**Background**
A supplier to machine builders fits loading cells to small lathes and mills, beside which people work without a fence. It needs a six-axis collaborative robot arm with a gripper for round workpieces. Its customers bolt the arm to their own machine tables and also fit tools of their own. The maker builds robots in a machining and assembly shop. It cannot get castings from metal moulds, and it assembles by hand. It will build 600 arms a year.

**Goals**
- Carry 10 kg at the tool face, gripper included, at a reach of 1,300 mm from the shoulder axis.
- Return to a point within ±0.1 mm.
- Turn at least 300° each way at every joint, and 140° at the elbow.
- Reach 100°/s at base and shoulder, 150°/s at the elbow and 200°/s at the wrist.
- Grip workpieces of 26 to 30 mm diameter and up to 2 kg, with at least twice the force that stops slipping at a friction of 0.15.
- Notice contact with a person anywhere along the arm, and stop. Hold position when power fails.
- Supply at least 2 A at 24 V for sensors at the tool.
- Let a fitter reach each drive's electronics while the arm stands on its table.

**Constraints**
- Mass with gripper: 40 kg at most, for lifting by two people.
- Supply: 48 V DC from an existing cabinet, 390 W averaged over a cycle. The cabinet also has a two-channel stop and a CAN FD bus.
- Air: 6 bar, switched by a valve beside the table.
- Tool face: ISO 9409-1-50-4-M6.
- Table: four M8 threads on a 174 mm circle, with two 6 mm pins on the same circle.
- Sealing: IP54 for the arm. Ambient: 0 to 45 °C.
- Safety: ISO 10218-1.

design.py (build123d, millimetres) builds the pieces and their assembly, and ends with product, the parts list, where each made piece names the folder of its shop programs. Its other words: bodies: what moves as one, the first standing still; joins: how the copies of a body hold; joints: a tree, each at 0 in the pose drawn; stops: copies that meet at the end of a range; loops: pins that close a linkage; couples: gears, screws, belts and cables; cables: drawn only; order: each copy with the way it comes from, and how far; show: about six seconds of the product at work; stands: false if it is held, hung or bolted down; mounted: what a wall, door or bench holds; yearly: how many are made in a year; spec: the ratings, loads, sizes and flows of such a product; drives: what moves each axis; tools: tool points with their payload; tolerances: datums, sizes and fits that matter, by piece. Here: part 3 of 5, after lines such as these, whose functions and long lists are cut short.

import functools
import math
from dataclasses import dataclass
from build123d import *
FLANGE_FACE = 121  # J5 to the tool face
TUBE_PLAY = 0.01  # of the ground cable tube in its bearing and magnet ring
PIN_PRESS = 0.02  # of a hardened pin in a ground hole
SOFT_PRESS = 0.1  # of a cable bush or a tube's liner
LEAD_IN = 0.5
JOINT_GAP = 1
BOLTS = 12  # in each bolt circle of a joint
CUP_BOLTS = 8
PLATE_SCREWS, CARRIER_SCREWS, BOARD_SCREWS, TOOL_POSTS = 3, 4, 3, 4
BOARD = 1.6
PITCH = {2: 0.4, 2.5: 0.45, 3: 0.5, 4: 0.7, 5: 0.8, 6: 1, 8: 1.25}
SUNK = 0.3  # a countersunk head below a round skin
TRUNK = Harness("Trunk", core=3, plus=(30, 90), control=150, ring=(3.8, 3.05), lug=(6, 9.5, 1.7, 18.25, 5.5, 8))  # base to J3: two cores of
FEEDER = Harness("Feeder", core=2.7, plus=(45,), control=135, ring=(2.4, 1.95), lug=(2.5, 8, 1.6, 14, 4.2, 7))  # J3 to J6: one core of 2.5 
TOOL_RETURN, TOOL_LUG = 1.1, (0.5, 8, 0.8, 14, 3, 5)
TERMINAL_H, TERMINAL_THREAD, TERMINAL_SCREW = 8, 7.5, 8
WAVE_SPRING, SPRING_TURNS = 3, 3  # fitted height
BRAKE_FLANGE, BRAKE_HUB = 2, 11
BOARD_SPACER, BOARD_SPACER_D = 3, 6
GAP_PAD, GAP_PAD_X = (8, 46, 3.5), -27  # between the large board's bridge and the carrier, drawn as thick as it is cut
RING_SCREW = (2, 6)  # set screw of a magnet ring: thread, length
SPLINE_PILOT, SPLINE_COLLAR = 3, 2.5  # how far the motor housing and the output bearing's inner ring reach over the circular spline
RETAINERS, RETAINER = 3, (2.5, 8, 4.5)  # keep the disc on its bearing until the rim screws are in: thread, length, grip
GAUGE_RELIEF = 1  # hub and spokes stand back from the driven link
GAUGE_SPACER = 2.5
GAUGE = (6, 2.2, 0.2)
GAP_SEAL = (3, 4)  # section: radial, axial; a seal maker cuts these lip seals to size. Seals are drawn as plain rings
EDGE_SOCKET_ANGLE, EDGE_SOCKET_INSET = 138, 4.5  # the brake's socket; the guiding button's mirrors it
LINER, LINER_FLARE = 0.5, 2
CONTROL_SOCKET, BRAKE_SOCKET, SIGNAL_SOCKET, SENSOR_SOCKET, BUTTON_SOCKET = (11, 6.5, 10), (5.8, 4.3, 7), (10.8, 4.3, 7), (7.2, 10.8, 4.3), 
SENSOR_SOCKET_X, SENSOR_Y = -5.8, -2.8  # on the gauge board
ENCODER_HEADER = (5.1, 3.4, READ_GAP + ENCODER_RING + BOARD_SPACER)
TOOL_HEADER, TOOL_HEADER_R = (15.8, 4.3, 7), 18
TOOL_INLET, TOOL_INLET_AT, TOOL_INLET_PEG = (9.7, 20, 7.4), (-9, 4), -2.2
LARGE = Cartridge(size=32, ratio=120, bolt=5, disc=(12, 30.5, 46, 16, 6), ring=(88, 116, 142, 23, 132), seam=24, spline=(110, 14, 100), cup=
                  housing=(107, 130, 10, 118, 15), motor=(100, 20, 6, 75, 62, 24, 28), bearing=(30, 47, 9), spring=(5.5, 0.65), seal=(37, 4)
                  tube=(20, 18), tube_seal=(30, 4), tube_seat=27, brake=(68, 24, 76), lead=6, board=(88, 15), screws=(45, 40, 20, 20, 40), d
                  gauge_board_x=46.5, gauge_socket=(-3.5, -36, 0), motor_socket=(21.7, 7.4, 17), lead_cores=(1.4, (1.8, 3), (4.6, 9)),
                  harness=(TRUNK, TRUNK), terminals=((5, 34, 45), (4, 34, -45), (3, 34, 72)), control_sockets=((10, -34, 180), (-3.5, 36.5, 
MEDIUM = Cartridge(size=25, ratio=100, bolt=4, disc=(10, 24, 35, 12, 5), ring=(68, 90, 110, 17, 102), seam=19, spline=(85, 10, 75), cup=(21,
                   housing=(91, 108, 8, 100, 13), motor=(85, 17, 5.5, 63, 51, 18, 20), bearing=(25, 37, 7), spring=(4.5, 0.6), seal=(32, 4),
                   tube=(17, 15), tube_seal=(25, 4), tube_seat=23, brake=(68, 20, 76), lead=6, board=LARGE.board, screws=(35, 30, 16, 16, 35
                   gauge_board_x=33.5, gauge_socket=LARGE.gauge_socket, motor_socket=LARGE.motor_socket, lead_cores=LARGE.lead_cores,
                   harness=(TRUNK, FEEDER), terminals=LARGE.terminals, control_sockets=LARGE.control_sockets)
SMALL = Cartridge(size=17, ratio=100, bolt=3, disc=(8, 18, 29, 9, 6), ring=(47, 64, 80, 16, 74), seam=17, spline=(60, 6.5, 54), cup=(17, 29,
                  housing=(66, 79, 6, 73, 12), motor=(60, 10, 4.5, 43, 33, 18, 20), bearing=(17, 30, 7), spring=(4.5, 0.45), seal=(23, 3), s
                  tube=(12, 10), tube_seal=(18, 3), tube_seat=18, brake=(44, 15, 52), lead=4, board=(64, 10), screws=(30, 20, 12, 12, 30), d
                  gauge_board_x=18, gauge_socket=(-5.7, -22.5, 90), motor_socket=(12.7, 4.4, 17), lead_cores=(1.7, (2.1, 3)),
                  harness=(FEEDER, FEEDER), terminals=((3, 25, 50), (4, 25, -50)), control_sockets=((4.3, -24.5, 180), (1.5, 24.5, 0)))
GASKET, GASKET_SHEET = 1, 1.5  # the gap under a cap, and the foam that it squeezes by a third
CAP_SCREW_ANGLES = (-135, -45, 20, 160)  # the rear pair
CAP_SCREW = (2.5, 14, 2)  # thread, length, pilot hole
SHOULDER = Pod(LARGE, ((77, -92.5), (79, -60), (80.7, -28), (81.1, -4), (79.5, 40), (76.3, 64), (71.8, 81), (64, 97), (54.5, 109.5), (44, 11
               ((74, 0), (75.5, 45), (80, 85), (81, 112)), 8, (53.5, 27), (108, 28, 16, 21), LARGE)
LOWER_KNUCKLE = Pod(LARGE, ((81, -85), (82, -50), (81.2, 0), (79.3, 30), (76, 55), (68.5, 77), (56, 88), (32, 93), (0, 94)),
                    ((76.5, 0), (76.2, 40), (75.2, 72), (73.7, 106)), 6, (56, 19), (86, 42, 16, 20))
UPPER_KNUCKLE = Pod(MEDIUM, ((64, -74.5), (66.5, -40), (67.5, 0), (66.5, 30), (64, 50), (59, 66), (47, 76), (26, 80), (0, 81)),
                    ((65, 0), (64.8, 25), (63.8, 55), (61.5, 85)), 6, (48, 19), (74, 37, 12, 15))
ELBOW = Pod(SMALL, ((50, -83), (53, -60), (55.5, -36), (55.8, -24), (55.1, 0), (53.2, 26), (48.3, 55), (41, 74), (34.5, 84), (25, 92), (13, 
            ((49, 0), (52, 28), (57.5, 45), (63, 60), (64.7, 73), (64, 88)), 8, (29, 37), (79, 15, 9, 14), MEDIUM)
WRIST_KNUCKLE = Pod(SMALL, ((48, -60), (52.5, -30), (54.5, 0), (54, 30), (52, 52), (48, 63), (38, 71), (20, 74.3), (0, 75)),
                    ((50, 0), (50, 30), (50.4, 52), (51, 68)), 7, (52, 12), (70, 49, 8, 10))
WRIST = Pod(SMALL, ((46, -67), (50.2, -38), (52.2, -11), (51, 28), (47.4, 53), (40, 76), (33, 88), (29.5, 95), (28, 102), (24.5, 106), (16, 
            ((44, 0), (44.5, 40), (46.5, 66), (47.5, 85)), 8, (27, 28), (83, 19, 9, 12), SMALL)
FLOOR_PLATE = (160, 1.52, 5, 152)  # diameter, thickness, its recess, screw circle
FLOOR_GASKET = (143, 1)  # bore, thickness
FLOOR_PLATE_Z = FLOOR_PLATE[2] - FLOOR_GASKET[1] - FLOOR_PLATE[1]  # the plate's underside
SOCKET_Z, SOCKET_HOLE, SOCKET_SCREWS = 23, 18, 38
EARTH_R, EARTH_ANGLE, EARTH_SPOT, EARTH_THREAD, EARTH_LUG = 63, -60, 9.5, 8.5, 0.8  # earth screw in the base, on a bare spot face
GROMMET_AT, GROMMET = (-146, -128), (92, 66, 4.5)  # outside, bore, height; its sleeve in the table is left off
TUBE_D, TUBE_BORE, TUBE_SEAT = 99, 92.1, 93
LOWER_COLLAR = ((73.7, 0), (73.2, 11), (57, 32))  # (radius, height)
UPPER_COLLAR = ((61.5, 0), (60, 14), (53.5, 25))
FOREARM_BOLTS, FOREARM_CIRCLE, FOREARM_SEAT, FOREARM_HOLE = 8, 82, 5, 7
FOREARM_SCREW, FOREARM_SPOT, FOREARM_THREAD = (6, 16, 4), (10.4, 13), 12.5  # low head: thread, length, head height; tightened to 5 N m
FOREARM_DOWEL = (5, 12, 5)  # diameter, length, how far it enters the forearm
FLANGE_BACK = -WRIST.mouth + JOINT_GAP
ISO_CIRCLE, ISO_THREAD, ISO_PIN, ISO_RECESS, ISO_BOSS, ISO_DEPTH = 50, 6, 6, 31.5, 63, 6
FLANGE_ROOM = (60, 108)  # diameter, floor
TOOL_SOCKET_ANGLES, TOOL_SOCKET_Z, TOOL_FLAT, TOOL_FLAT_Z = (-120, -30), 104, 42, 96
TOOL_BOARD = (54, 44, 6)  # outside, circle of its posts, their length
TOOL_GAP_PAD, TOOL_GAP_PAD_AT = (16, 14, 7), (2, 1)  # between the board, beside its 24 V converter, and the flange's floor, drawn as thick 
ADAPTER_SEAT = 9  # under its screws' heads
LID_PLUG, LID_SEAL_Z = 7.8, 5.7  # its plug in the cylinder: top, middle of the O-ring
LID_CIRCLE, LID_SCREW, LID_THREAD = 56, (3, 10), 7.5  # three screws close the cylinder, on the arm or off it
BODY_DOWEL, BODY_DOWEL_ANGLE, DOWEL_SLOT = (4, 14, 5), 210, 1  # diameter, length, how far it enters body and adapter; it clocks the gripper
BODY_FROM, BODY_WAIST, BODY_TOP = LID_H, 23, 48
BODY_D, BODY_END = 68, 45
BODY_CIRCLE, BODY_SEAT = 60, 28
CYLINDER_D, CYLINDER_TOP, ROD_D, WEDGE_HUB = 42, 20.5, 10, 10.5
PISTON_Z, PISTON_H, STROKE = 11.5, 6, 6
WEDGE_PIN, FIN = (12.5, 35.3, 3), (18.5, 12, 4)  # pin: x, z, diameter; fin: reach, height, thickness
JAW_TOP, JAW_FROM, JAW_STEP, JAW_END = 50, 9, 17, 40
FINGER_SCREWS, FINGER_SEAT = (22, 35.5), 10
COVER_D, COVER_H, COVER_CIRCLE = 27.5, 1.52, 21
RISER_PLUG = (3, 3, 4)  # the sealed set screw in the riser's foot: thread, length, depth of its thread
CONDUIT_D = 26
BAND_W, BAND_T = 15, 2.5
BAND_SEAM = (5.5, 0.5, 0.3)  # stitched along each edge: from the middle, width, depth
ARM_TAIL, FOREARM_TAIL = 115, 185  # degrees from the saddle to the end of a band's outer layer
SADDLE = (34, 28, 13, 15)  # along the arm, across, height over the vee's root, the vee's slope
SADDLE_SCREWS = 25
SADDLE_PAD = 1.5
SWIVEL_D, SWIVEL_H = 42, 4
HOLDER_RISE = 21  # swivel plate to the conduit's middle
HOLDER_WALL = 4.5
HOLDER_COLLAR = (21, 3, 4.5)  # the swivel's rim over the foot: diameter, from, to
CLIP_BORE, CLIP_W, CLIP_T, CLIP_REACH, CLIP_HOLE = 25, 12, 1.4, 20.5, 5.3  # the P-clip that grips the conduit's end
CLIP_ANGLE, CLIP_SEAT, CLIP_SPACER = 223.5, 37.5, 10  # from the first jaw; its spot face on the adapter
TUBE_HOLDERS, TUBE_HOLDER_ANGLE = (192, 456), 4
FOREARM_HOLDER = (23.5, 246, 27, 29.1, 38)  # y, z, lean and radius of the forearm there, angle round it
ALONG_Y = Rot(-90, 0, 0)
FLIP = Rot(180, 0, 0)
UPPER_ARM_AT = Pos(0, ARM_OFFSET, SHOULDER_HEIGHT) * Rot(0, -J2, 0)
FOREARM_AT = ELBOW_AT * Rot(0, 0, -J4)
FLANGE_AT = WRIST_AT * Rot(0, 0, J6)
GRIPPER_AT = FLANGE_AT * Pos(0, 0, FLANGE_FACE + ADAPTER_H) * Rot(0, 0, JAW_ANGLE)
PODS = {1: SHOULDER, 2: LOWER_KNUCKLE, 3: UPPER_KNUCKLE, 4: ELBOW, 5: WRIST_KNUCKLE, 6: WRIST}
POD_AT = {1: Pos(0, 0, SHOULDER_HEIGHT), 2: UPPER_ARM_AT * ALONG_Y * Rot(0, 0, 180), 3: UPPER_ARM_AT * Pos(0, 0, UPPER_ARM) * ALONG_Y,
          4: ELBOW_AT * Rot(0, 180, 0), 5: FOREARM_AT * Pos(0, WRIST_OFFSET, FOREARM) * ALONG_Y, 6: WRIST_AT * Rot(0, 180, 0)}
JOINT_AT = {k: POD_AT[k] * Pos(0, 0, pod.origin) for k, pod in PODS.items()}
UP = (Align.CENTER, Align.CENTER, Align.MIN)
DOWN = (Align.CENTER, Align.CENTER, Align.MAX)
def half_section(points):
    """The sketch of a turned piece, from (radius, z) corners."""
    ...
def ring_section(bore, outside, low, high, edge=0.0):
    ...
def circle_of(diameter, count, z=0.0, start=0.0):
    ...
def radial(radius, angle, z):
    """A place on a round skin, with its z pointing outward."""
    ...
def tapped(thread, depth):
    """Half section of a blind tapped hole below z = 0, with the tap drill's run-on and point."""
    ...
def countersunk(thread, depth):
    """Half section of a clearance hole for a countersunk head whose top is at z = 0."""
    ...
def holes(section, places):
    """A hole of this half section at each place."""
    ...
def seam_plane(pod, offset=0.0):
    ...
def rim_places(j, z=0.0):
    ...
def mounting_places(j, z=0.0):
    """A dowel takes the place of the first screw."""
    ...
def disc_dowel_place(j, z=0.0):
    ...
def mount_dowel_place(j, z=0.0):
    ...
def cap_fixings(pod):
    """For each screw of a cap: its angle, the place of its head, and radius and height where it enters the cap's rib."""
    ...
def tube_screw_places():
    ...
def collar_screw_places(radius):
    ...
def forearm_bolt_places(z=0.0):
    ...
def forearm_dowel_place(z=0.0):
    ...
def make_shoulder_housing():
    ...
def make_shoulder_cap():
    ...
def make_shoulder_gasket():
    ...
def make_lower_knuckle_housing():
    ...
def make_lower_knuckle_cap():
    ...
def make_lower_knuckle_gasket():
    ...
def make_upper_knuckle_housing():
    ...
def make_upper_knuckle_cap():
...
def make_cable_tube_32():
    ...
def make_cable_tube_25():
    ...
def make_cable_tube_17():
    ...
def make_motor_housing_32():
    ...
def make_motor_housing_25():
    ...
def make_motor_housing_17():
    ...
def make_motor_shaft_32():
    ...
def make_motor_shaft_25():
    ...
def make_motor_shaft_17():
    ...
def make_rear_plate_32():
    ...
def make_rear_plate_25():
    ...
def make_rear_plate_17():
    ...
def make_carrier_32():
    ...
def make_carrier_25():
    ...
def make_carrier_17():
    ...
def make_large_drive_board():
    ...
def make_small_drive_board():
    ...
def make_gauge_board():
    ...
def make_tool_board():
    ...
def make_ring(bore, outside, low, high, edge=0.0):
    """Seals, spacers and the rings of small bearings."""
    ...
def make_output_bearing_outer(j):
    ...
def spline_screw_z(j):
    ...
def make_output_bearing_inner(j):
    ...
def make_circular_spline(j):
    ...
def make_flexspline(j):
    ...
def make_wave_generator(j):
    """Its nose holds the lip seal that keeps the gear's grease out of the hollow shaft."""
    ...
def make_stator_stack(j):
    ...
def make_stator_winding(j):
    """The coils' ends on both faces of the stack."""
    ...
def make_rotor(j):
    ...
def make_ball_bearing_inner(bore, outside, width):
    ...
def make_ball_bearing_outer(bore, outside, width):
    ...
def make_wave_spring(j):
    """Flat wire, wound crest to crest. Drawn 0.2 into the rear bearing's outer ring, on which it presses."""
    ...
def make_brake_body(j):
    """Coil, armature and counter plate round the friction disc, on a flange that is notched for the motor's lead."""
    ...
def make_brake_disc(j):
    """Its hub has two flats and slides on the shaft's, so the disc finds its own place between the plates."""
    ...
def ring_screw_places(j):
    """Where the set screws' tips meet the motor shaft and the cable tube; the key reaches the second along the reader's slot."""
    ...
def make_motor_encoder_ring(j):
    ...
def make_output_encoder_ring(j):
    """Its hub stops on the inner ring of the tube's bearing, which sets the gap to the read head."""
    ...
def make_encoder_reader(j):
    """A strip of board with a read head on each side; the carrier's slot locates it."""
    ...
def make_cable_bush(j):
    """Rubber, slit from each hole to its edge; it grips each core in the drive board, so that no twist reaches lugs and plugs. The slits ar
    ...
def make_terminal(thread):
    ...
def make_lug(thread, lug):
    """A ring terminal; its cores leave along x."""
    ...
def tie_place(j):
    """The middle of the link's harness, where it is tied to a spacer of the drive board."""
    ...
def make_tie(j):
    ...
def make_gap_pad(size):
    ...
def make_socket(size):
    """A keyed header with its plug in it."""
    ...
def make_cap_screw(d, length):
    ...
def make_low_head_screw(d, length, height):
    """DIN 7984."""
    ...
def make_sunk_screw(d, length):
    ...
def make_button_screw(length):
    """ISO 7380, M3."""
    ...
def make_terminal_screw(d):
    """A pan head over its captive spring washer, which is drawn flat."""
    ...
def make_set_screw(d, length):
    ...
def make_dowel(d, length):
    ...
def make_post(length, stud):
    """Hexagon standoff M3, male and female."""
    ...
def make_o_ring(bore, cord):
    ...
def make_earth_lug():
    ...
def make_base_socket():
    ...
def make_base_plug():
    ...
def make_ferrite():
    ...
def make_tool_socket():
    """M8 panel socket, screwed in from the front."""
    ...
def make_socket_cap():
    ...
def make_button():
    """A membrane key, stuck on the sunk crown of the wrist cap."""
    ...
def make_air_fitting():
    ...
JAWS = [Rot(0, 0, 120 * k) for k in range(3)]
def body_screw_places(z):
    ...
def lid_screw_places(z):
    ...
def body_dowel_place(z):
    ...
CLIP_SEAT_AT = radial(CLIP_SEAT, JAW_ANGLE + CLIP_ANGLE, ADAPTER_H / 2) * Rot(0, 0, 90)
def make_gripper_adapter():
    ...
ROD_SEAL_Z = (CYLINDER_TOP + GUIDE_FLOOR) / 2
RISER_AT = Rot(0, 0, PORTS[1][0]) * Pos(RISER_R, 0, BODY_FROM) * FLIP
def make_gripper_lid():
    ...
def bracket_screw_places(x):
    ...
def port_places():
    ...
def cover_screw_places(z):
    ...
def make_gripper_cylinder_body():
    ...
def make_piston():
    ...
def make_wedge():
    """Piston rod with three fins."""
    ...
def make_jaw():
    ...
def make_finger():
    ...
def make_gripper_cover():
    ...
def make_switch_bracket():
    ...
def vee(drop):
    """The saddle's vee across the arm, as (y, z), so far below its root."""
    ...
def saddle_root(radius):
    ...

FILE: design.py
def make_saddle():
    length, width, height, _ = SADDLE
    with BuildPart() as part:
        with BuildSketch(Plane.YZ):
            Polygon(*vee(0), (width / 2, height), (-width / 2, height), align=None)
        extrude(amount=length / 2, both=True)
        with Locations((0, 0, height)):  # the band lies in here
            Box(BAND_W + 1, width, BAND_T + 0.5, align=DOWN, mode=Mode.SUBTRACT)
        add(holes(tapped(3, 7), circle_of(SADDLE_SCREWS, 2, height)), mode=Mode.SUBTRACT)
    return part.part


def make_saddle_pad():
    with BuildPart() as part:
        with BuildSketch(Plane.YZ):
            Polygon(*vee(SADDLE_PAD), *vee(0)[::-1], align=None)
        extrude(amount=SADDLE[0] / 2, both=True)
    return part.part


def swivel_plate_profile():
    return [(0, 0), (SWIVEL_D / 2, 0, LEAD_IN), (SWIVEL_D / 2, SWIVEL_H, 1), (0, SWIVEL_H)]


def make_swivel_plate():
    with BuildPart() as part:
        revolve(half_section(swivel_plate_profile()), Axis.Z)
        Hole(2)
        add(holes(countersunk(3, SWIVEL_H), circle_of(SADDLE_SCREWS, 2, SWIVEL_H - SUNK)), mode=Mode.SUBTRACT)
    return part.part


def make_conduit_holder():
    # Its swivel and its hinged half are drawn as one piece with the foot
    half = CONDUIT_D / 2 + HOLDER_WALL
    with BuildPart() as part:
        Cylinder(15, 2, align=UP)
        Cylinder(2, SWIVEL_H, align=DOWN)
        revolve(ring_section(0, *HOLDER_COLLAR), Axis.Z)
        with BuildSketch(Plane.YZ) as side:
            with Locations((0, 2)):
                Rectangle(2 * half, HOLDER_RISE + half - 2, align=(Align.CENTER, Align.MIN))
            fillet(side.vertices().group_by(Axis.Y)[-1], 8)
            chamfer(side.vertices().group_by(Axis.Y)[0], 5)
            with Locations((0, HOLDER_RISE)):
                Circle(CONDUIT_D / 2 + 0.3, mode=Mode.SUBTRACT)
                with GridLocations(2 * half, 0, 2, 1):  # seam
                    Rectangle(1.6, 0.6, mode=Mode.SUBTRACT)
        extrude(amount=BAND_W / 2, both=True)
        with Locations([(0, y, HOLDER_RISE + 10) for y in (-half, half)]):  # slots of its catches
            Box(6, 5, 2, mode=Mode.SUBTRACT)
    return part.part


def make_conduit_clip():
    """Its lower leg lies on z = 0, and the conduit runs along y."""
    loop, bend, upper = (CLIP_BORE + CLIP_T) / 2, 1 + CLIP_T / 2, 1.5 * CLIP_T + 0.2  # to the middle of the band
    fall = math.asin((loop + CLIP_T / 2 - upper - bend) / (loop + bend))
    x, end = (loop + bend) * math.cos(fall), CLIP_REACH + CLIP_W / 2
    with BuildPart() as part:
        with BuildLine(Plane.XZ) as path:
            Line((end, CLIP_T / 2), (0, CLIP_T / 2))
            CenterArc((0, loop + CLIP_T / 2), loop, -90, -270 - math.degrees(fall))
            CenterArc((x, upper + bend), bend, 180 - math.degrees(fall), 90 + math.degrees(fall))
            Line((x, upper), (end, upper))
        with BuildSketch(Plane((end, 0, CLIP_T / 2), x_dir=(0, 1, 0), z_dir=(-1, 0, 0))):
            Rectangle(CLIP_W, CLIP_T)
        sweep(path=path.line)
        with Locations((CLIP_REACH, 0)):
            Cylinder(CLIP_HOLE / 2, 10, mode=Mode.SUBTRACT)
        fillet(part.edges().filter_by(Axis.Z).group_by(Axis.X)[-1], 0.4 * CLIP_W)
    return part.part


def band_outline(radius, root):
    """Round the arm and over the saddle, whose vee's root is so far from the arm's middle."""
    y, z = SADDLE[1] / 2, root + SADDLE[2] - BAND_T - 0.5
    leave = math.atan2(z, y) - math.acos(radius / math.hypot(y, z))
    a, b = radius * math.cos(leave), radius * math.sin(leave)
    with BuildSketch() as outline:
        with BuildLine():
            Polyline((a, b), (y, z), (-y, z), (-a, b))
            ThreePointArc((-a, b), (0, -radius), (a, b))
        make_face()
    return outline.sketch


def make_band(radius, root, tail):
    """Its tail lies on it as a second layer, for so many degrees from the saddle."""
    inside, doubled = band_outline(radius, root), band_outline(radius + BAND_T, root)
    aside, width, depth = BAND_SEAM
    with BuildPart() as part:
        for sunk, spans in ((depth, [(-BAND_W / 2, BAND_W / 2)]), (0, [(-BAND_W / 2, -aside - width), (-aside, aside), (aside + width, BAND_W / 2)])):
            for start, end in spans:
                with BuildSketch(Plane.YZ.offset(start)):
                    offset(doubled, BAND_T - sunk)
                    Polygon((0, 0), *((Rot(0, 0, tail * k / 3) * Pos(0, 3 * radius)).position for k in range(4)), align=None, mode=Mode.INTERSECT)
                    offset(inside, BAND_T - sunk, mode=Mode.ADD)
                    add(inside, mode=Mode.SUBTRACT)
                extrude(amount=end - start)
    return part.part


# ================================================================ places
JOINTS = {j: [k for k, pod in PODS.items() if pod.joint is j] for j in (LARGE, MEDIUM, SMALL)}
HERE = [Location()]
ADAPTER_AT = FLANGE_AT * Pos(0, 0, FLANGE_FACE)
TOOL_BOARD_Z = FLANGE_ROOM[1] - TOOL_BOARD[2] - BOARD
CLIP_AT = ADAPTER_AT * CLIP_SEAT_AT * Pos(0, 0, CLIP_SPACER)
CLIP_TOP = 2 * CLIP_T + 0.2
FERRITE_AT = Pos(-52, -188, 15) * Rot(0, 90, 0)
BANDS_AT = [UPPER_ARM_AT * radial(0, TUBE_HOLDER_ANGLE, z) for z in TUBE_HOLDERS]
BANDS_AT.append(FOREARM_AT * Pos(0, *FOREARM_HOLDER[:2]) * Rot(-FOREARM_HOLDER[2], 0, 0) * radial(0, FOREARM_HOLDER[4], 0))
SADDLE_ROOTS = [saddle_root(r) for r in (TUBE_D / 2, TUBE_D / 2, FOREARM_HOLDER[3] + 0.4)]
SADDLES_AT = [band * Pos(0, 0, root) for band, root in zip(BANDS_AT, SADDLE_ROOTS)]
HOLDERS_AT = [saddle * Pos(0, 0, SADDLE[2] + SWIVEL_H) for saddle in SADDLES_AT]


def on_board(j, x=0.0, y=0.0, angle=0.0):
    return Pos(x, y, j.board_z + BOARD) * Rot(0, 0, angle)


def control_socket_places(j):
    return [on_board(j, *socket) for socket in j.control_sockets]


def motor_socket_place(j):
    return on_board(j, -lead_radius(j), 0, 90)


def edge_socket_place(j, side):
    return Rot(0, 0, side * EDGE_SOCKET_ANGLE) * on_board(j, j.board[0] / 2 - EDGE_SOCKET_INSET, 0, -90)


def brake_socket_place(j):
    return edge_socket_place(j, 1)


def button_socket_place():
    return edge_socket_place(SMALL, -1)


def gauge_socket_place(j):
    return on_board(j, *j.gauge_socket)


def terminal_places(j):
    return [on_board(j, r * math.cos(math.radians(angle)), r * math.sin(math.radians(angle))) for _, r, angle in j.terminals]


def link_lug_places(j):
    """Motor rail and return of the link's harness lie on their terminals, and point to its tie."""
    tops = [(place * Pos(0, 0, TERMINAL_H)).position for place in terminal_places(j)[:2]]
    return [Pos(top) * Rot(0, 0, math.degrees(math.atan2(-top.Y, tie_place(j).position.X - top.X))) for top in tops]


def joint_lug_places(j):
    """Those of the joint's harness lie on them and point to the bush, so the current for the joints beyond goes from lug to lug. Only the feeder starts on a terminal of its own."""
    stacked = TERMINAL_H + j.harness[0].lug[2]
    seats = ((2, TERMINAL_H) if j is MEDIUM else (0, stacked), (1, stacked))
    return [terminal_places(j)[n] * Pos(0, 0, z) * Rot(0, 0, 180 + j.terminals[n][2]) for n, z in seats]


def board_fittings(k):
    """What differs from one drive board to the next, as (piece, place)."""
    j = PODS[k].joint
    link, joint = ([(f"{h.name} {pole} lug", place, h.lug[2]) for pole, place in zip(("plus", "return"), places)] for h, places in zip(j.harness, (link_lug_places(j), joint_lug_places(j))))
    lugs = link + (joint if k < 6 else [("Tool return lug", joint[1][1], TOOL_LUG[2])])
    out = [(name, place) for name, place, _ in lugs] + [(f"{j.harness[0].name} tie", tie_place(j))]
    for (thread, _, _), terminal in zip(j.terminals, terminal_places(j)):
        stack = sum(thick for _, place, thick in lugs if (place.position - terminal.position).length < 2 * TERMINAL_H)
        out += [(f"Terminal M{thread}", terminal)] + [(f"Terminal screw M{thread}", terminal * Pos(0, 0, TERMINAL_H + stack))] * bool(stack)
    return out + [("Button socket", button_socket_place()) if j is SMALL else ("Gap pad", Pos(GAP_PAD_X, 0, j.tube_end))]


FITTINGS = [(k, name, place) for k in PODS for name, place in board_fittings(k)]


def fitted(piece):
    return [JOINT_AT[k] * place for k, name, place in FITTINGS if name == piece]


def encoder_header_place(j):
    return reader_places(j, j.board_z)[2] * Rot(0, 0, 90) * FLIP


def dowel_places(j):
    """Each is pressed in until it is flush at its far end: one in the torque disc, one in the motor housing."""
    return [disc_dowel_place(j, j.rim - j.dowel), mount_dowel_place(j, j.front_z - SPLINE_PILOT)]


def gauge_board_place(j):
    return Pos(j.gauge_board_x, 0, GAUGE_RELIEF - GAUGE_SPACER) * FLIP

def sensor_socket_place(j):
    return gauge_board_place(j) * Pos(SENSOR_SOCKET_X, -SENSOR_Y, BOARD)


def gauge_places(j):
    """One gauge on each spoke, beside the slit's middle, where the spoke is in pure shear. Each has two grids, and opposite gauges make one bridge."""
    return [p * Pos(0, j.disc[3] / 4 + 0.85) * FLIP for p in circle_of(j.disc[1] + j.disc[2], 4, GAUGE_RELIEF)]


def tool_header_places():
    """One for each M8 socket. Like the harness's inlet, they look out of the flange's mouth."""
    return [Rot(0, 0, angle) * Pos(TOOL_HEADER_R, 0, TOOL_BOARD_Z) * Rot(0, 0, -90) * FLIP for angle in TOOL_SOCKET_ANGLES]


def tool_inlet_place():
    return Pos(*TOOL_INLET_AT, TOOL_BOARD_Z) * Rot(0, 180, 0)


def copies(piece, places, frame=Location()):
    return [Part(piece.wrapped.Moved((frame * place).wrapped)) for place in places]


def in_joints(j, piece, places=HERE):
    """Copies of a piece in every joint of one size."""
    return copies(piece, [JOINT_AT[k] * place for k in JOINTS[j] for place in places])


def in_all_joints(piece, places_of):
    return copies(piece, [JOINT_AT[k] * place for k, pod in PODS.items() for place in places_of(pod.joint)])


def bearing_places(j):
    return [Pos(0, 0, j.wall_z - j.bearing[2]), Pos(0, 0, j.plate_z)]


def make_shaft_seal(j):
    return make_ring(j.bearing[0], j.seal[0], j.front_z + 1.5, j.front_z + 1.5 + j.seal[1], 0.4)


def make_tube_seal(j):
    return make_ring(j.tube[0] - TUBE_PLAY, j.tube_seal[0], j.spline_z - j.tube_seal[1], j.spline_z, 0.3)


def make_tube_liner(j):
    """Its flared end covers the torque disc's lip, so the cores slide in and out over PTFE."""
    bore, r, flare, top = j.tube[1] / 2 - LINER, (j.tube[1] + SOFT_PRESS) / 2, j.tube[1] / 2 + LINER_FLARE, j.tube_end + 1
    with BuildPart() as part:
        revolve(half_section([(bore, GAUGE_RELIEF - LINER, LEAD_IN), (flare, GAUGE_RELIEF - LINER), (flare, GAUGE_RELIEF), (r, GAUGE_RELIEF, 0.3), (r, top), (bore, top)]), Axis.Z)
    return part.part


def make_lead_grommet(j):
    return make_ring(j.lead + 0.2, lead_hole(j), -j.plate, 0)


def make_gap_seal(j):
    return make_ring(j.ring[2], j.ring[2] + 2 * GAP_SEAL[0], j.seam + JOINT_GAP, j.seam + JOINT_GAP + GAP_SEAL[1], 0.4)


def make_strain_gauge():
    with BuildPart() as part:
        Box(*GAUGE, align=UP)
    return part.part


if __name__ == "__main__":
    assembly = Compound(children=[
        make_base(),  # Base-1
        Pos(0, 0, FLOOR_PLATE[2] - FLOOR_GASKET[1]) * make_floor_gasket(),  # Floor gasket-1
        Pos(0, 0, FLOOR_PLATE_Z) * make_floor_plate(),  # Floor plate-1
        *copies(make_button_screw(8), floor_screw_places(FLOOR_PLATE_Z)),  # Floor screw
        SOCKET_AT * make_base_socket(),  # Base socket-1
        SOCKET_AT * make_base_plug(),  # Base plug-1
        *copies(make_cap_screw(3, 8), circle_of(SOCKET_SCREWS, 2, 3), SOCKET_AT),  # Socket screw
        EARTH_AT * make_earth_lug(),  # Earth lug-1
        EARTH_AT * Pos(0, 0, EARTH_LUG) * make_cap_screw(4, 8),  # Earth screw-1
        FERRITE_AT * make_ferrite(),  # Ferrite-1
        Pos(*GROMMET_AT) * make_ring(GROMMET[1], GROMMET[0], 0, GROMMET[2], 1),  # Table grommet-1
        POD_AT[1] * make_shoulder_housing(),  # Shoulder housing-1
        POD_AT[1] * seam_plane(SHOULDER, -GASKET / 2).location * make_shoulder_gasket(),  # Shoulder gasket-1
        POD_AT[1] * make_shoulder_cap(),  # Shoulder cap-1
        POD_AT[2] * make_lower_knuckle_housing(),  # Lower knuckle housing-1
        POD_AT[2] * seam_plane(LOWER_KNUCKLE, -GASKET / 2).location * make_lower_knuckle_gasket(),  # Lower knuckle gasket-1
        POD_AT[2] * make_lower_knuckle_cap(),  # Lower knuckle cap-1
        POD_AT[3] * make_upper_knuckle_housing(),  # Upper knuckle housing-1
        POD_AT[3] * seam_plane(UPPER_KNUCKLE, -GASKET / 2).location * make_upper_knuckle_gasket(),  # Upper knuckle gasket-1
        POD_AT[3] * make_upper_knuckle_cap(),  # Upper knuckle cap-1
        POD_AT[4] * make_elbow_housing(),  # Elbow housing-1
        POD_AT[4] * seam_plane(ELBOW, -GASKET / 2).location * make_elbow_gasket(),  # Elbow gasket-1
        POD_AT[4] * make_elbow_cap(),  # Elbow cap-1
        POD_AT[5] * make_wrist_knuckle_housing(),  # Wrist knuckle housing-1
        POD_AT[5] * seam_plane(WRIST_KNUCKLE, -GASKET / 2).location * make_wrist_knuckle_gasket(),  # Wrist knuckle gasket-1
        POD_AT[5] * make_wrist_knuckle_cap(),  # Wrist knuckle cap-1
        POD_AT[6] * make_wrist_housing(),  # Wrist housing-1
        POD_AT[6] * seam_plane(WRIST, -GASKET / 2).location * make_wrist_gasket(),  # Wrist gasket-1
        POD_AT[6] * make_wrist_cap(),  # Wrist cap-1
        *copies(make_sunk_screw(*CAP_SCREW[:2]), [POD_AT[k] * head for k, pod in PODS.items() for _, head, _, _ in cap_fixings(pod)]),  # Cap screw
        POD_AT[6] * make_button(),  # Guiding button-1
        UPPER_ARM_AT * make_arm_tube(),  # Arm tube-1
        *copies(make_sunk_screw(4, 10), [end * p for end in TUBE_ENDS for p in tube_screw_places()], UPPER_ARM_AT),  # Tube screw
        *copies(make_lower_collar_half(), circle_of(0, 2), UPPER_ARM_AT * TUBE_ENDS[0]),  # Lower collar half
        *copies(make_upper_collar_half(), circle_of(0, 2), UPPER_ARM_AT * TUBE_ENDS[1]),  # Upper collar half
        *copies(make_sunk_screw(3, 35), collar_screw_places(collar_screw_radius(LOWER_COLLAR)), UPPER_ARM_AT * TUBE_ENDS[0]),  # Lower collar screw
        *copies(make_sunk_screw(3, 20), collar_screw_places(collar_screw_radius(UPPER_COLLAR)), UPPER_ARM_AT * TUBE_ENDS[1]),  # Upper collar screw
        FOREARM_AT * make_forearm(),  # Forearm-1
        *copies(make_low_head_screw(*FOREARM_SCREW), forearm_bolt_places(FOREARM_SEAT), FOREARM_AT * FOREARM_END),  # Forearm screw
        FOREARM_AT * FOREARM_END * forearm_dowel_place(FOREARM_DOWEL[2] - FOREARM_DOWEL[1]) * make_dowel(*FOREARM_DOWEL[:2]),  # Forearm dowel-1
        *in_joints(LARGE, make_torque_disc_32()),  # Torque disc 32
        *in_joints(LARGE, make_grease_shield_32()),  # Grease shield 32
        *in_joints(LARGE, make_cable_tube_32()),  # Cable tube 32
        *in_joints(LARGE, make_motor_housing_32()),  # Motor housing 32
        *in_joints(LARGE, make_motor_shaft_32()),  # Motor shaft 32
        *in_joints(LARGE, make_rear_plate_32()),  # Rear plate 32
        *in_joints(LARGE, make_carrier_32()),  # Carrier 32
        *in_joints(LARGE, make_output_bearing_outer(LARGE)),  # Output bearing outer ring 32
        *in_joints(LARGE, make_output_bearing_inner(LARGE)),  # Output bearing inner ring 32
        *in_joints(LARGE, make_circular_spline(LARGE)),  # Circular spline 32
        *in_joints(LARGE, make_flexspline(LARGE)),  # Flexspline 32
        *in_joints(LARGE, make_wave_generator(LARGE)),  # Wave generator 32
        *in_joints(LARGE, make_stator_stack(LARGE)),  # Stator 32
        *in_joints(LARGE, make_stator_winding(LARGE)),  # Stator winding 32
        *in_joints(LARGE, make_rotor(LARGE)),  # Rotor 32
        *in_joints(LARGE, make_shaft_seal(LARGE)),  # Shaft seal 32
        *in_joints(LARGE, make_wave_spring(LARGE)),  # Wave spring 32
        *in_joints(LARGE, make_gap_seal(LARGE)),  # Gap seal 32
        *in_joints(LARGE, make_brake_body(LARGE)),  # Brake body 32
        *in_joints(LARGE, make_brake_disc(LARGE)),  # Brake disc 32
        *in_joints(LARGE, make_motor_encoder_ring(LARGE)),  # Motor encoder ring 32
        *in_joints(LARGE, make_output_encoder_ring(LARGE)),  # Output encoder ring 32
        *in_joints(LARGE, make_encoder_reader(LARGE)),  # Encoder reader 32
        *in_joints(LARGE, make_ball_bearing_inner(*LARGE.bearing), bearing_places(LARGE)),  # Motor bearing inner ring 32
        *in_joints(LARGE, make_ball_bearing_outer(*LARGE.bearing), bearing_places(LARGE)),  # Motor bearing outer ring 32
        *in_joints(LARGE, make_ball_bearing_inner(*LARGE.tube_bearing), [Pos(0, 0, LARGE.tube_bearing_z)]),  # Tube bearing inner ring 32
        *in_joints(LARGE, make_ball_bearing_outer(*LARGE.tube_bearing), [Pos(0, 0, LARGE.tube_bearing_z)]),  # Tube bearing outer ring 32
        *in_joints(LARGE, make_tube_seal(LARGE)),  # Tube seal 32
        *in_joints(LARGE, make_tube_liner(LARGE)),  # Tube liner 32
        *in_joints(LARGE, make_cable_bush(LARGE), [on_board(LARGE)]),  # Cable bush 32
        *in_joints(LARGE, make_lead_grommet(LARGE), [lead_place(LARGE)]),  # Lead grommet 32
        *in_joints(LARGE, make_dowel(LARGE.bolt, LARGE.dowel), dowel_places(LARGE)),  # Dowel 32
        *in_joints(LARGE, make_socket(LARGE.motor_socket), [motor_socket_place(LARGE)]),  # Motor socket 32
        *in_joints(LARGE, make_cap_screw(LARGE.bolt, LARGE.screws[0]), rim_places(LARGE, LARGE.disc[0] + LARGE.ring[3])),  # Rim screw 32
        *in_joints(LARGE, make_cap_screw(LARGE.bolt, LARGE.screws[1]), [p * FLIP for p in circle_of(LARGE.spline[2], BOLTS, spline_screw_z(LARGE))]),  # Spline screw 32
        *in_joints(LARGE, make_cap_screw(LARGE.bolt, LARGE.screws[2]), mounting_places(LARGE, LARGE.seat_z + LARGE.shelf)),  # Mounting screw 32
        *in_joints(LARGE, make_cap_screw(LARGE.cup[5], LARGE.screws[3]), cup_places(LARGE, LARGE.disc[0] + LARGE.cup[2])),  # Cup screw 32
        *in_joints(LARGE, make_cap_screw(3, LARGE.screws[4]), carrier_screw_places(LARGE)),  # Carrier screw 32
        *in_joints(MEDIUM, make_torque_disc_25()),  # Torque disc 25
        *in_joints(MEDIUM, make_grease_shield_25()),  # Grease shield 25
        *in_joints(MEDIUM, make_cable_tube_25()),  # Cable tube 25
        *in_joints(MEDIUM, make_motor_housing_25()),  # Motor housing 25
        *in_joints(MEDIUM, make_motor_shaft_25()),  # Motor shaft 25
        *in_joints(MEDIUM, make_rear_plate_25()),  # Rear plate 25
        *in_joints(MEDIUM, make_carrier_25()),  # Carrier 25
        *in_joints(MEDIUM, make_output_bearing_outer(MEDIUM)),  # Output bearing outer ring 25
        *in_joints(MEDIUM, make_output_bearing_inner(MEDIUM)),  # Output bearing inner ring 25
        *in_joints(MEDIUM, make_circular_spline(MEDIUM)),  # Circular spline 25
        *in_joints(MEDIUM, make_flexspline(MEDIUM)),  # Flexspline 25
        *in_joints(MEDIUM, make_wave_generator(MEDIUM)),  # Wave generator 25
        *in_joints(MEDIUM, make_stator_stack(MEDIUM)),  # Stator 25
        *in_joints(MEDIUM, make_stator_winding(MEDIUM)),  # Stator winding 25
        *in_joints(MEDIUM, make_rotor(MEDIUM)),  # Rotor 25
        *in_joints(MEDIUM, make_shaft_seal(MEDIUM)),  # Shaft seal 25
        *in_joints(MEDIUM, make_wave_spring(MEDIUM)),  # Wave spring 25
        *in_joints(MEDIUM, make_gap_seal(MEDIUM)),  # Gap seal 25
        *in_joints(MEDIUM, make_brake_body(MEDIUM)),  # Brake body 25
        *in_joints(MEDIUM, make_brake_disc(MEDIUM)),  # Brake disc 25
        *in_joints(MEDIUM, make_motor_encoder_ring(MEDIUM)),  # Motor encoder ring 25
        *in_joints(MEDIUM, make_output_encoder_ring(MEDIUM)),  # Output encoder ring 25
        *in_joints(MEDIUM, make_encoder_reader(MEDIUM)),  # Encoder reader 25
        *in_joints(MEDIUM, make_ball_bearing_inner(*MEDIUM.bearing), bearing_places(MEDIUM)),  # Motor bearing inner ring 25
        *in_joints(MEDIUM, make_ball_bearing_outer(*MEDIUM.bearing), bearing_places(MEDIUM)),  # Motor bearing outer ring 25
        *in_joints(MEDIUM, make_ball_bearing_inner(*MEDIUM.tube_bearing), [Pos(0, 0, MEDIUM.tube_bearing_z)]),  # Tube bearing inner ring 25
        *in_joints(MEDIUM, make_ball_bearing_outer(*MEDIUM.tube_bearing), [Pos(0, 0, MEDIUM.tube_bearing_z)]),  # Tube bearing outer ring 25
        *in_joints(MEDIUM, make_tube_seal(MEDIUM)),  # Tube seal 25
        *in_joints(MEDIUM, make_tube_liner(MEDIUM)),  # Tube liner 25
        *in_joints(MEDIUM, make_cable_bush(MEDIUM), [on_board(MEDIUM)]),  # Cable bush 25
        *in_joints(MEDIUM, make_lead_grommet(MEDIUM), [lead_place(MEDIUM)]),  # Lead grommet 25
        *in_joints(MEDIUM, make_dowel(MEDIUM.bolt, MEDIUM.dowel), dowel_places(MEDIUM)),  # Dowel 25
        *in_joints(MEDIUM, make_socket(MEDIUM.motor_socket), [motor_socket_place(MEDIUM)]),  # Motor socket 25
        *in_joints(MEDIUM, make_cap_screw(MEDIUM.bolt, MEDIUM.screws[0]), rim_places(MEDIUM, MEDIUM.disc[0] + MEDIUM.ring[3])),  # Rim screw 25
        *in_joints(MEDIUM, make_cap_screw(MEDIUM.bolt, MEDIUM.screws[1]), [p * FLIP for p in circle_of(MEDIUM.spline[2], BOLTS, spline_screw_z(MEDIUM))]),  # Spline screw 25
        *in_joints(MEDIUM, make_cap_screw(MEDIUM.bolt, MEDIUM.screws[2]), mounting_places(MEDIUM, MEDIUM.seat_z + MEDIUM.shelf)),  # Mounting screw 25
        *in_joints(MEDIUM, make_cap_screw(MEDIUM.cup[5], MEDIUM.screws[3]), cup_places(MEDIUM, MEDIUM.disc[0] + MEDIUM.cup[2])),  # Cup screw 25
        *in_joints(MEDIUM, make_cap_screw(3, MEDIUM.screws[4]), carrier_screw_places(MEDIUM)),  # Carrier screw 25
        *in_joints(SMALL, make_torque_disc_17()),  # Torque disc 17
        *in_joints(SMALL, make_grease_shield_17()),  # Grease shield 17
        *in_joints(SMALL, make_cable_tube_17()),  # Cable tube 17
        *in_joints(SMALL, make_motor_housing_17()),  # Motor housing 17
        *in_joints(SMALL, make_motor_shaft_17()),  # Motor shaft 17
        *in_joints(SMALL, make_rear_plate_17()),  # Rear plate 17
        *in_joints(SMALL, make_carrier_17()),  # Carrier 17
        *in_joints(SMALL, make_output_bearing_outer(SMALL)),  # Output bearing outer ring 17
        *in_joints(SMALL, make_output_bearing_inner(SMALL)),  # Output bearing inner ring 17
        *in_joints(SMALL, make_circular_spline(SMALL)),  # Circular spline 17
        *in_joints(SMALL, make_flexspline(SMALL)),  # Flexspline 17
        *in_joints(SMALL, make_wave_generator(SMALL)),  # Wave generator 17
        *in_joints(SMALL, make_stator_stack(SMALL)),  # Stator 17
        *in_joints(SMALL, make_stator_winding(SMALL)),  # Stator winding 17
        *in_joints(SMALL, make_rotor(SMALL)),  # Rotor 17
        *in_joints(SMALL, make_shaft_seal(SMALL)),  # Shaft seal 17
        *in_joints(SMALL, make_wave_spring(SMALL)),  # Wave spring 17
        *in_joints(SMALL, make_gap_seal(SMALL)),  # Gap seal 17
        *in_joints(SMALL, make_brake_body(SMALL)),  # Brake body 17
        *in_joints(SMALL, make_brake_disc(SMALL)),  # Brake disc 17
        *in_joints(SMALL, make_motor_encoder_ring(SMALL)),  # Motor encoder ring 17
        *in_joints(SMALL, make_output_encoder_ring(SMALL)),  # Output encoder ring 17
        *in_joints(SMALL, make_encoder_reader(SMALL)),  # Encoder reader 17
        *in_joints(SMALL, make_ball_bearing_inner(*SMALL.bearing), bearing_places(SMALL)),  # Motor bearing inner ring 17
        *in_joints(SMALL, make_ball_bearing_outer(*SMALL.bearing), bearing_places(SMALL)),  # Motor bearing outer ring 17
        *in_joints(SMALL, make_ball_bearing_inner(*SMALL.tube_bearing), [Pos(0, 0, SMALL.tube_bearing_z)]),  # Tube bearing inner ring 17
        *in_joints(SMALL, make_ball_bearing_outer(*SMALL.tube_bearing), [Pos(0, 0, SMALL.tube_bearing_z)]),  # Tube bearing outer ring 17
        *in_joints(SMALL, make_tube_seal(SMALL)),  # Tube seal 17
        *in_joints(SMALL, make_tube_liner(SMALL)),  # Tube liner 17
        *in_joints(SMALL, make_cable_bush(SMALL), [on_board(SMALL)]),  # Cable bush 17
        *in_joints(SMALL, make_lead_grommet(SMALL), [lead_place(SMALL)]),  # Lead grommet 17
        *in_joints(SMALL, make_dowel(SMALL.bolt, SMALL.dowel), dowel_places(SMALL)),  # Dowel 17
        *in_joints(SMALL, make_socket(SMALL.motor_socket), [motor_socket_place(SMALL)]),  # Motor socket 17
        *in_joints(SMALL, make_cap_screw(SMALL.bolt, SMALL.screws[0]), rim_places(SMALL, SMALL.disc[0] + SMALL.ring[3])),  # Rim screw 17
        *in_joints(SMALL, make_cap_screw(SMALL.bolt, SMALL.screws[1]), [p * FLIP for p in circle_of(SMALL.spline[2], BOLTS, spline_screw_z(SMALL))]),  # Spline screw 17
        *in_joints(SMALL, make_cap_screw(SMALL.bolt, SMALL.screws[2]), mounting_places(SMALL, SMALL.seat_z + SMALL.shelf)),  # Mounting screw 17
        *in_joints(SMALL, make_cap_screw(SMALL.cup[5], SMALL.screws[3]), cup_places(SMALL, SMALL.disc[0] + SMALL.cup[2])),  # Cup screw 17
        *in_joints(SMALL, make_cap_screw(3, SMALL.screws[4]), carrier_screw_places(SMALL)),  # Carrier screw 17
        *in_all_joints(make_strain_gauge(), gauge_places),  # Strain gauge
        *in_all_joints(make_ring(3.2, 7, 0, GAUGE_SPACER), gauge_board_places),  # Gauge board spacer
        *in_all_joints(make_gauge_board(), lambda j: [gauge_board_place(j)]),  # Gauge board
        *in_all_joints(make_socket(SENSOR_SOCKET), lambda j: [sensor_socket_place(j)]),  # Sensor socket
        *in_all_joints(make_button_screw(8), lambda j: gauge_board_places(j, GAUGE_SPACER + BOARD)),  # Gauge board screw
        *in_all_joints(make_sunk_screw(3, 8), plate_screw_places),  # Rear plate screw
        *in_all_joints(make_cap_screw(*RETAINER[:2]), retainer_places),  # Retaining screw
        *in_all_joints(make_set_screw(*RING_SCREW[:2]), lambda j: [tip * Pos(0, 0, RING_SCREW[1]) for tip in ring_screw_places(j)]),  # Ring set screw
        *in_all_joints(make_button_screw(6), lambda j: reader_places(j, j.reader_z + BOARD)[-1:]),  # Reader screw
        *in_all_joints(make_ring(3.2, BOARD_SPACER_D, 0, BOARD_SPACER, 0.15), lambda j: board_screw_places(j, j.tube_end)),  # Board spacer
        *copies(make_gap_pad(GAP_PAD), fitted("Gap pad")),  # Gap pad
        *copies(make_large_drive_board(), [JOINT_AT[k] * Pos(0, 0, PODS[k].joint.board_z) for k in (1, 2, 3)]),  # Large drive board
        *in_joints(SMALL, make_small_drive_board(), [Pos(0, 0, SMALL.board_z)]),  # Small drive board
        *in_all_joints(make_button_screw(10), lambda j: board_screw_places(j, j.board_z + BOARD)),  # Board screw
        *copies(make_terminal(5), fitted("Terminal M5")),  # Terminal M5
        *copies(make_terminal(4), fitted("Terminal M4")),  # Terminal M4
        *copies(make_terminal(3), fitted("Terminal M3")),  # Terminal M3
        *copies(make_lug(5, TRUNK.lug), fitted("Trunk plus lug")),  # Trunk plus lug
        *copies(make_lug(4, TRUNK.lug), fitted("Trunk return lug")),  # Trunk return lug
        *copies(make_lug(3, FEEDER.lug), fitted("Feeder plus lug")),  # Feeder plus lug
        *copies(make_lug(4, FEEDER.lug), fitted("Feeder return lug")),  # Feeder return lug
        *copies(make_lug(4, TOOL_LUG), fitted("Tool return lug")),  # Tool return lug
        *copies(make_terminal_screw(5), fitted("Terminal screw M5")),  # Terminal screw M5
        *copies(make_terminal_screw(4), fitted("Terminal screw M4")),  # Terminal screw M4
        *copies(make_terminal_screw(3), fitted("Terminal screw M3")),  # Terminal screw M3
        *copies(make_tie(LARGE), fitted("Trunk tie")),  # Trunk tie
        *copies(make_tie(SMALL), fitted("Feeder tie")),  # Feeder tie
        *in_all_joints(make_socket(CONTROL_SOCKET), control_socket_places),  # Control socket
        *copies(make_socket(BUTTON_SOCKET), fitted("Button socket")),  # Button socket
        *in_all_joints(make_socket(BRAKE_SOCKET), lambda j: [brake_socket_place(j)]),  # Brake socket
        *in_all_joints(make_socket(SIGNAL_SOCKET), lambda j: [gauge_socket_place(j)]),  # Gauge socket
        *in_all_joints(make_socket(ENCODER_HEADER), lambda j: [encoder_header_place(j)]),  # Encoder header
        FLANGE_AT * make_tool_flange(),  # Tool flange-1
        FLANGE_AT * Pos(0, 0, FLANGE_BACK) * make_trim_ring(),  # Trim ring-1
        *copies(make_post(TOOL_BOARD[2], 6), tool_post_places(FLANGE_ROOM[1]), FLANGE_AT),  # Tool board post
        FLANGE_AT * Pos(*TOOL_GAP_PAD_AT, FLANGE_ROOM[1]) * FLIP * make_gap_pad(TOOL_GAP_PAD),  # Tool board gap pad-1
        FLANGE_AT * Pos(0, 0, TOOL_BOARD_Z) * make_tool_board(),  # Tool board-1
        *copies(make_button_screw(5), tool_post_places(TOOL_BOARD_Z), FLANGE_AT),  # Tool board screw
        *copies(make_socket(TOOL_HEADER), tool_header_places(), FLANGE_AT),  # Tool board header
        FLANGE_AT * tool_inlet_place() * make_socket(TOOL_INLET),  # Tool board inlet-1
        *copies(make_tool_socket(), tool_socket_places(), FLANGE_AT),  # Tool socket
        *copies(make_socket_cap(), tool_socket_places(), FLANGE_AT),  # Tool socket cap
        ADAPTER_AT * make_gripper_adapter(),  # Gripper adapter-1
        ADAPTER_AT * Pos(ISO_CIRCLE / 2, 0, -ISO_DEPTH) * make_ring(0, ISO_PIN, 0, 2 * ISO_DEPTH, LEAD_IN),  # Adapter dowel-1
        *copies(make_cap_screw(ISO_THREAD, 16), iso_places(ADAPTER_SEAT), ADAPTER_AT),  # Adapter screw
        GRIPPER_AT * make_gripper_lid(),  # Gripper lid-1
        GRIPPER_AT * Pos(0, 0, LID_SEAL_Z) * make_o_ring(CYLINDER_D - 3, 1.5),  # Lid seal-1
        *copies(make_sunk_screw(*LID_SCREW), lid_screw_places(SUNK), GRIPPER_AT),  # Lid screw
        GRIPPER_AT * make_gripper_cylinder_body(),  # Gripper cylinder body-1
        GRIPPER_AT * RISER_AT * Pos(0, 0, -0.2) * make_set_screw(*RISER_PLUG[:2]),  # Riser screw-1
        GRIPPER_AT * body_dowel_place(-BODY_DOWEL[2]) * make_dowel(*BODY_DOWEL[:2]),  # Gripper dowel-1
        *copies(make_cap_screw(4, 35), body_screw_places(BODY_SEAT), GRIPPER_AT),  # Gripper screw
        GRIPPER_AT * make_piston(),  # Piston-1
        GRIPPER_AT * Pos(0, 0, PISTON_Z + PISTON_H / 2) * make_o_ring(CYLINDER_D - 3, 1.5),  # Piston seal-1
        GRIPPER_AT * Pos(0, 0, ROD_SEAL_Z) * make_o_ring(ROD_D, 1.5),  # Rod seal-1
        GRIPPER_AT * Pos(0, 0, PISTON_Z + 0.2) * FLIP * make_sunk_screw(4, 10),  # Piston screw-1
        GRIPPER_AT * make_wedge(),  # Wedge-1
        *copies(make_jaw(), JAWS, GRIPPER_AT),  # Jaw
        *copies(make_ring(0, WEDGE_PIN[2] + PIN_PRESS, 0, 10, 0.3), [jaw * Pos(WEDGE_PIN[0], -5, WEDGE_PIN[1]) * ALONG_Y for jaw in JAWS], GRIPPER_AT),  # Wedge pin
        *copies(make_finger(), JAWS, GRIPPER_AT * Pos(0, 0, JAW_TOP)),  # Finger
        *copies(make_cap_screw(4, 16), [jaw * Pos(x, 0, JAW_TOP + FINGER_SEAT) for jaw in JAWS for x in FINGER_SCREWS], GRIPPER_AT),  # Finger screw
        GRIPPER_AT * Pos(0, 0, BODY_TOP) * make_gripper_cover(),  # Gripper cover-1
        *copies(make_sunk_screw(2, 5), cover_screw_places(BODY_TOP + COVER_H), GRIPPER_AT),  # Cover screw
        *copies(make_switch_bracket(), JAWS, GRIPPER_AT),  # Switch bracket
        *copies(make_button_screw(14), bracket_screw_places(BODY_END - 2), GRIPPER_AT),  # Bracket screw
        *copies(make_air_fitting(), port_places(), GRIPPER_AT),  # Air fitting
        *copies(make_saddle_pad(), SADDLES_AT),  # Saddle pad
        *copies(make_saddle(), SADDLES_AT),  # Saddle
        *copies(make_band(TUBE_D / 2, SADDLE_ROOTS[0], ARM_TAIL), BANDS_AT[:2]),  # Arm band

        BANDS_AT[2] * make_band(FOREARM_HOLDER[3], SADDLE_ROOTS[2], FOREARM_TAIL),  # Forearm band-1
        *copies(make_swivel_plate(), [saddle * Pos(0, 0, SADDLE[2]) for saddle in SADDLES_AT]),  # Swivel plate
        *copies(make_sunk_screw(3, 10), [saddle * p for saddle in SADDLES_AT for p in circle_of(SADDLE_SCREWS, 2, SADDLE[2] + SWIVEL_H - SUNK)]),  # Swivel screw
        *copies(make_conduit_holder(), HOLDERS_AT),  # Conduit holder
        ADAPTER_AT * CLIP_SEAT_AT * make_ring(CLIP_HOLE, 10, 0, CLIP_SPACER, 0.2),  # Clip spacer-1
        CLIP_AT * Pos(-CLIP_REACH, 0) * make_conduit_clip(),  # Conduit clip-1
        CLIP_AT * Pos(0, 0, CLIP_TOP) * make_ring(CLIP_HOLE, 10, 0, 1),  # Clip washer-1
        CLIP_AT * Pos(0, 0, CLIP_TOP + 1) * make_cap_screw(5, 20),  # Clip screw-1
    ])


# ================================================================ the list of pieces
WHITE, SHELL, BRIGHT, BRONZE = "#f1f1ef paint", "#f1f1f1 plastic", "aluminium", "#9a7c48 anodised"
WROUGHT, CAST, HARD = "aluminium 6061-T6", "aluminium A356", "aluminium 7075-T6"  # the castings come from the foundry in temper T6
POD_NAMES = {1: "Shoulder", 2: "Lower knuckle", 3: "Upper knuckle", 4: "Elbow", 5: "Wrist knuckle", 6: "Wrist"}
# gear's torque at 2,000 rpm, its permissible mean and repeated peak; grams of circular spline, flexspline, wave generator; motor's torque; grams of stack, winding, rotor;
# output bearing's static kN; grams of its outer and inner ring; brake's torque and grams; the motor bearing;
CATALOGUE = {LARGE: ((178, 281, 459), (445, 178, 267), 3.2, (340, 270, 235), 65, (930, 660), 5, 460, "deep groove ball bearing 6906, 30 x 47 x 9, sealed, dynamic 7.2 kN, static 5 kN", (4.9, 320)),
             MEDIUM: ((87, 140, 204), (210, 84, 126), 1.8, (214, 190, 148), 36, (390, 380), 2.5, 360, "BEARING 6805", (4.6, 210)),
             SMALL: ((31, 51, 70), (75, 30, 45), 0.5, (68, 70, 54), 16, (200, 160), 0.6, 120, "BEARING 6903", (4.3, 150))}
PER_JOINT = {"Rim screw": BOLTS, "Spline screw": BOLTS, "Mounting screw": BOLTS - 1, "Cup screw": CUP_BOLTS, "Retaining screw": RETAINERS, "Dowel": 2, "Motor bearing inner ring": 2,
             "Motor bearing outer ring": 2, "Control socket": 2, "Strain gauge": 4, "Gauge board spacer": 2, "Gauge board screw": 2, "Rear plate screw": PLATE_SCREWS,
             "Carrier screw": CARRIER_SCREWS, "Board spacer": BOARD_SCREWS, "Board screw": BOARD_SCREWS, "Ring set screw": 2, "Cap screw": len(CAP_SCREW_ANGLES)}


def point(frame, x=0.0, y=0.0, z=0.0):
    return [round(v, 5) for v in (frame * Pos(x, y, z)).position]


def way(frame, x=0.0, y=0.0, z=1.0):
    return [round(v, 8) for v in ((frame * Pos(x, y, z)).position - frame.position).normalized()]


def threads(d, places, depth, male=False, pitch=None):
    return [{"male": male, "d": d, "pitch": pitch or PITCH[d], "from": point(p), "to": point(p, z=-depth)} for p in places]


def made(name, material, finish):
    return {name: {"folder": name.lower().replace(" ", "_"), "material": material, "finish": finish}}


def bought(name, what, material=None, finish=None, grams=None, **more):
    return {name: {key: value for key, value in dict(bought=what, material=material, finish=finish, grams=grams, **more).items() if value is not None}}


def cartridge_pieces(j):
    (running, mean, peak), gear_grams, motor_torque, motor_grams, static, ring_grams, brake_torque, brake_grams, bearing, (free, preload) = CATALOGUE[j]
    gear = f"strain wave reducer, high-torque cup component set {j.size}, {j.ratio} to 1, {running} N m at 2000 rpm, {mean} N m permissible mean, {peak} N m peak, hollow"
    motor = f"frameless torque motor {j.motor[0]} x {j.motor[1]}, bore {j.motor[4]}, {motor_torque} N m, 48 V"
    ring = f"bolted crossed roller bearing {j.ring[0]} x {j.ring[2]} x {j.cup[0]}, with a centring rim on each ring, sealed, static {static} kN"
    brake = f"spring-applied brake {brake_torque} N m, 48 V, slim, bore {j.cam_bore} with two flats, {j.brake[0]} x {j.brake[1]}, flange ground to {BRAKE_FLANGE} +-0.03"
    tube_bearing = "thin section ball bearing {} x {} x {}, series 67, sealed".format(*j.tube_bearing)
    n = j.size
    ring_threads = [threads(RING_SCREW[0], [tip * FLIP], 7.5) for tip in ring_screw_places(j)]
    listed = () if bearing.startswith("BEARING") else ("bearing steel", "bright steel", 23)
    return (made(f"Torque disc {n}", HARD, BRIGHT) | made(f"Cable tube {n}", "stainless steel 304", "stainless steel") | made(f"Motor housing {n}", WROUGHT, BRIGHT) | made(f"Carrier {n}", WROUGHT, BRIGHT)
            | made(f"Motor shaft {n}", "alloy steel 42CrMo4", "bright steel") | made(f"Rear plate {n}", WROUGHT, BRIGHT) | made(f"Grease shield {n}", "PET", "white plastic")
            | bought(f"Circular spline {n}", gear, "cast iron", "grey steel", gear_grams[0])
            | bought(f"Flexspline {n}", gear, "alloy steel", "bright steel", gear_grams[1])
            | bought(f"Wave generator {n}", gear, "bearing steel", "bright steel", gear_grams[2])
            | bought(f"Stator {n}", motor, "laminated silicon steel", "steel", motor_grams[0])
            | bought(f"Stator winding {n}", motor, "copper, potted", "copper", motor_grams[1])
            | bought(f"Rotor {n}", motor, "steel ring with neodymium magnets", "nickel", motor_grams[2])
            | bought(f"Output bearing outer ring {n}", ring, "bearing steel", "bright steel", ring_grams[0], threads=threads(RETAINER[0], retainer_places(j, j.rim), RETAINER[2] + 1))
            | bought(f"Output bearing inner ring {n}", ring, "bearing steel", "bright steel", ring_grams[1])
            | bought(f"Motor bearing inner ring {n}", bearing, *listed) | bought(f"Motor bearing outer ring {n}", bearing, *listed)
            | bought(f"Tube bearing inner ring {n}", tube_bearing, "bearing steel", "bright steel", round(j.tube[0] / 9, 1))
            | bought(f"Tube bearing outer ring {n}", tube_bearing, "bearing steel", "bright steel", round(j.tube[0] / 6, 1))
            | bought(f"Wave spring {n}", f"crest-to-crest wave spring for a bore of {j.bearing[1]}, {SPRING_TURNS} turns of {j.spring[0]} waves, free height {free}, {preload} N at {WAVE_SPRING}",
                     "spring steel", "blackened steel", round(SPRING_TURNS * j.bearing[1] * j.spring[1] / 19, 1), flexible=True)
            | bought(f"Tube seal {n}", f"radial shaft seal {j.tube[0]} x {j.tube_seal[0]} x {j.tube_seal[1]}", "rubber NBR", "black rubber", round(j.tube_seal[0] / 10 - 1, 1))
            | bought(f"Tube liner {n}", f"PTFE sleeving {j.tube[1]} x {LINER}, cut to length, one end flared", "PTFE", "white plastic", round(j.tube[1] * j.tube_end / 310, 1))
            | bought(f"Cable bush {n}", f"slit cable grommet {j.board[1]} with {len(j.harness[1].sizes) + 1} holes", "rubber EPDM", "black rubber", round(j.board[1] ** 2 / 300, 1))
            | bought(f"Lead grommet {n}", f"slit sleeve grommet {j.lead + 0.2} x {lead_hole(j)} x {j.plate}", "rubber EPDM", "black rubber", j.lead / 20)
            | bought(f"Shaft seal {n}", f"radial shaft seal {j.bearing[0]} x {j.seal[0]} x {j.seal[1]}", "rubber NBR", "black rubber", 3)
            | bought(f"Gap seal {n}", f"radial shaft seal {j.ring[2]} x {j.ring[2] + 2 * GAP_SEAL[0]} x {GAP_SEAL[1]}", "rubber NBR", "black rubber", j.size // 3)
            | bought(f"Brake body {n}", brake, "steel", "zinc steel", 0.9 * brake_grams) | bought(f"Brake disc {n}", brake, "steel", "blackened steel", 0.1 * brake_grams)
            | bought(f"Motor encoder ring {n}", f"magnetic encoder ring {encoder_diameter(j)}, bore {j.shaft[1]}, 17 bit", "steel", "blackened steel", j.size, threads=ring_threads[0])
            | bought(f"Output encoder ring {n}", f"magnetic encoder ring {encoder_diameter(j)}, bore {j.tube[0]} H6, absolute 20 bit", "steel", "blackened steel", j.size, threads=ring_threads[1])
            | bought(f"Encoder reader {n}", f"dual encoder read-head module for rings of {encoder_diameter(j)}, size {n}, 3.3 V, an SPI for each head", "FR4", "green plastic", 2)
            | bought(f"Motor socket {n}", f"Micro-Fit 3.0 phase header and plug, {3 if j is SMALL else 12} poles, 8.5 A a pole", "PA6", "black plastic", 2 if j is SMALL else 4)
            | bought(f"Dowel {n}", f"ISO2338 {j.bolt}x{j.dowel}")
            | {f"{role} screw {n}": {"bought": f"ISO4762 M{d}x{length}"}
               for role, d, length in zip(("Rim", "Spline", "Mounting", "Cup", "Carrier"), (j.bolt, j.bolt, j.bolt, j.cup[5], 3), j.screws)})


# Screws in metal are set with medium thread locker, which also seals them; those that touch PC-ABS have a dry nylon patch instead, and the screws of earth and terminals go in bare.
BASE_CONNECTOR = "heavy-duty connector, metal hood with latch and gland, 4 power contacts 40 A, 4 control contacts 10 A and earth, potted at the back"
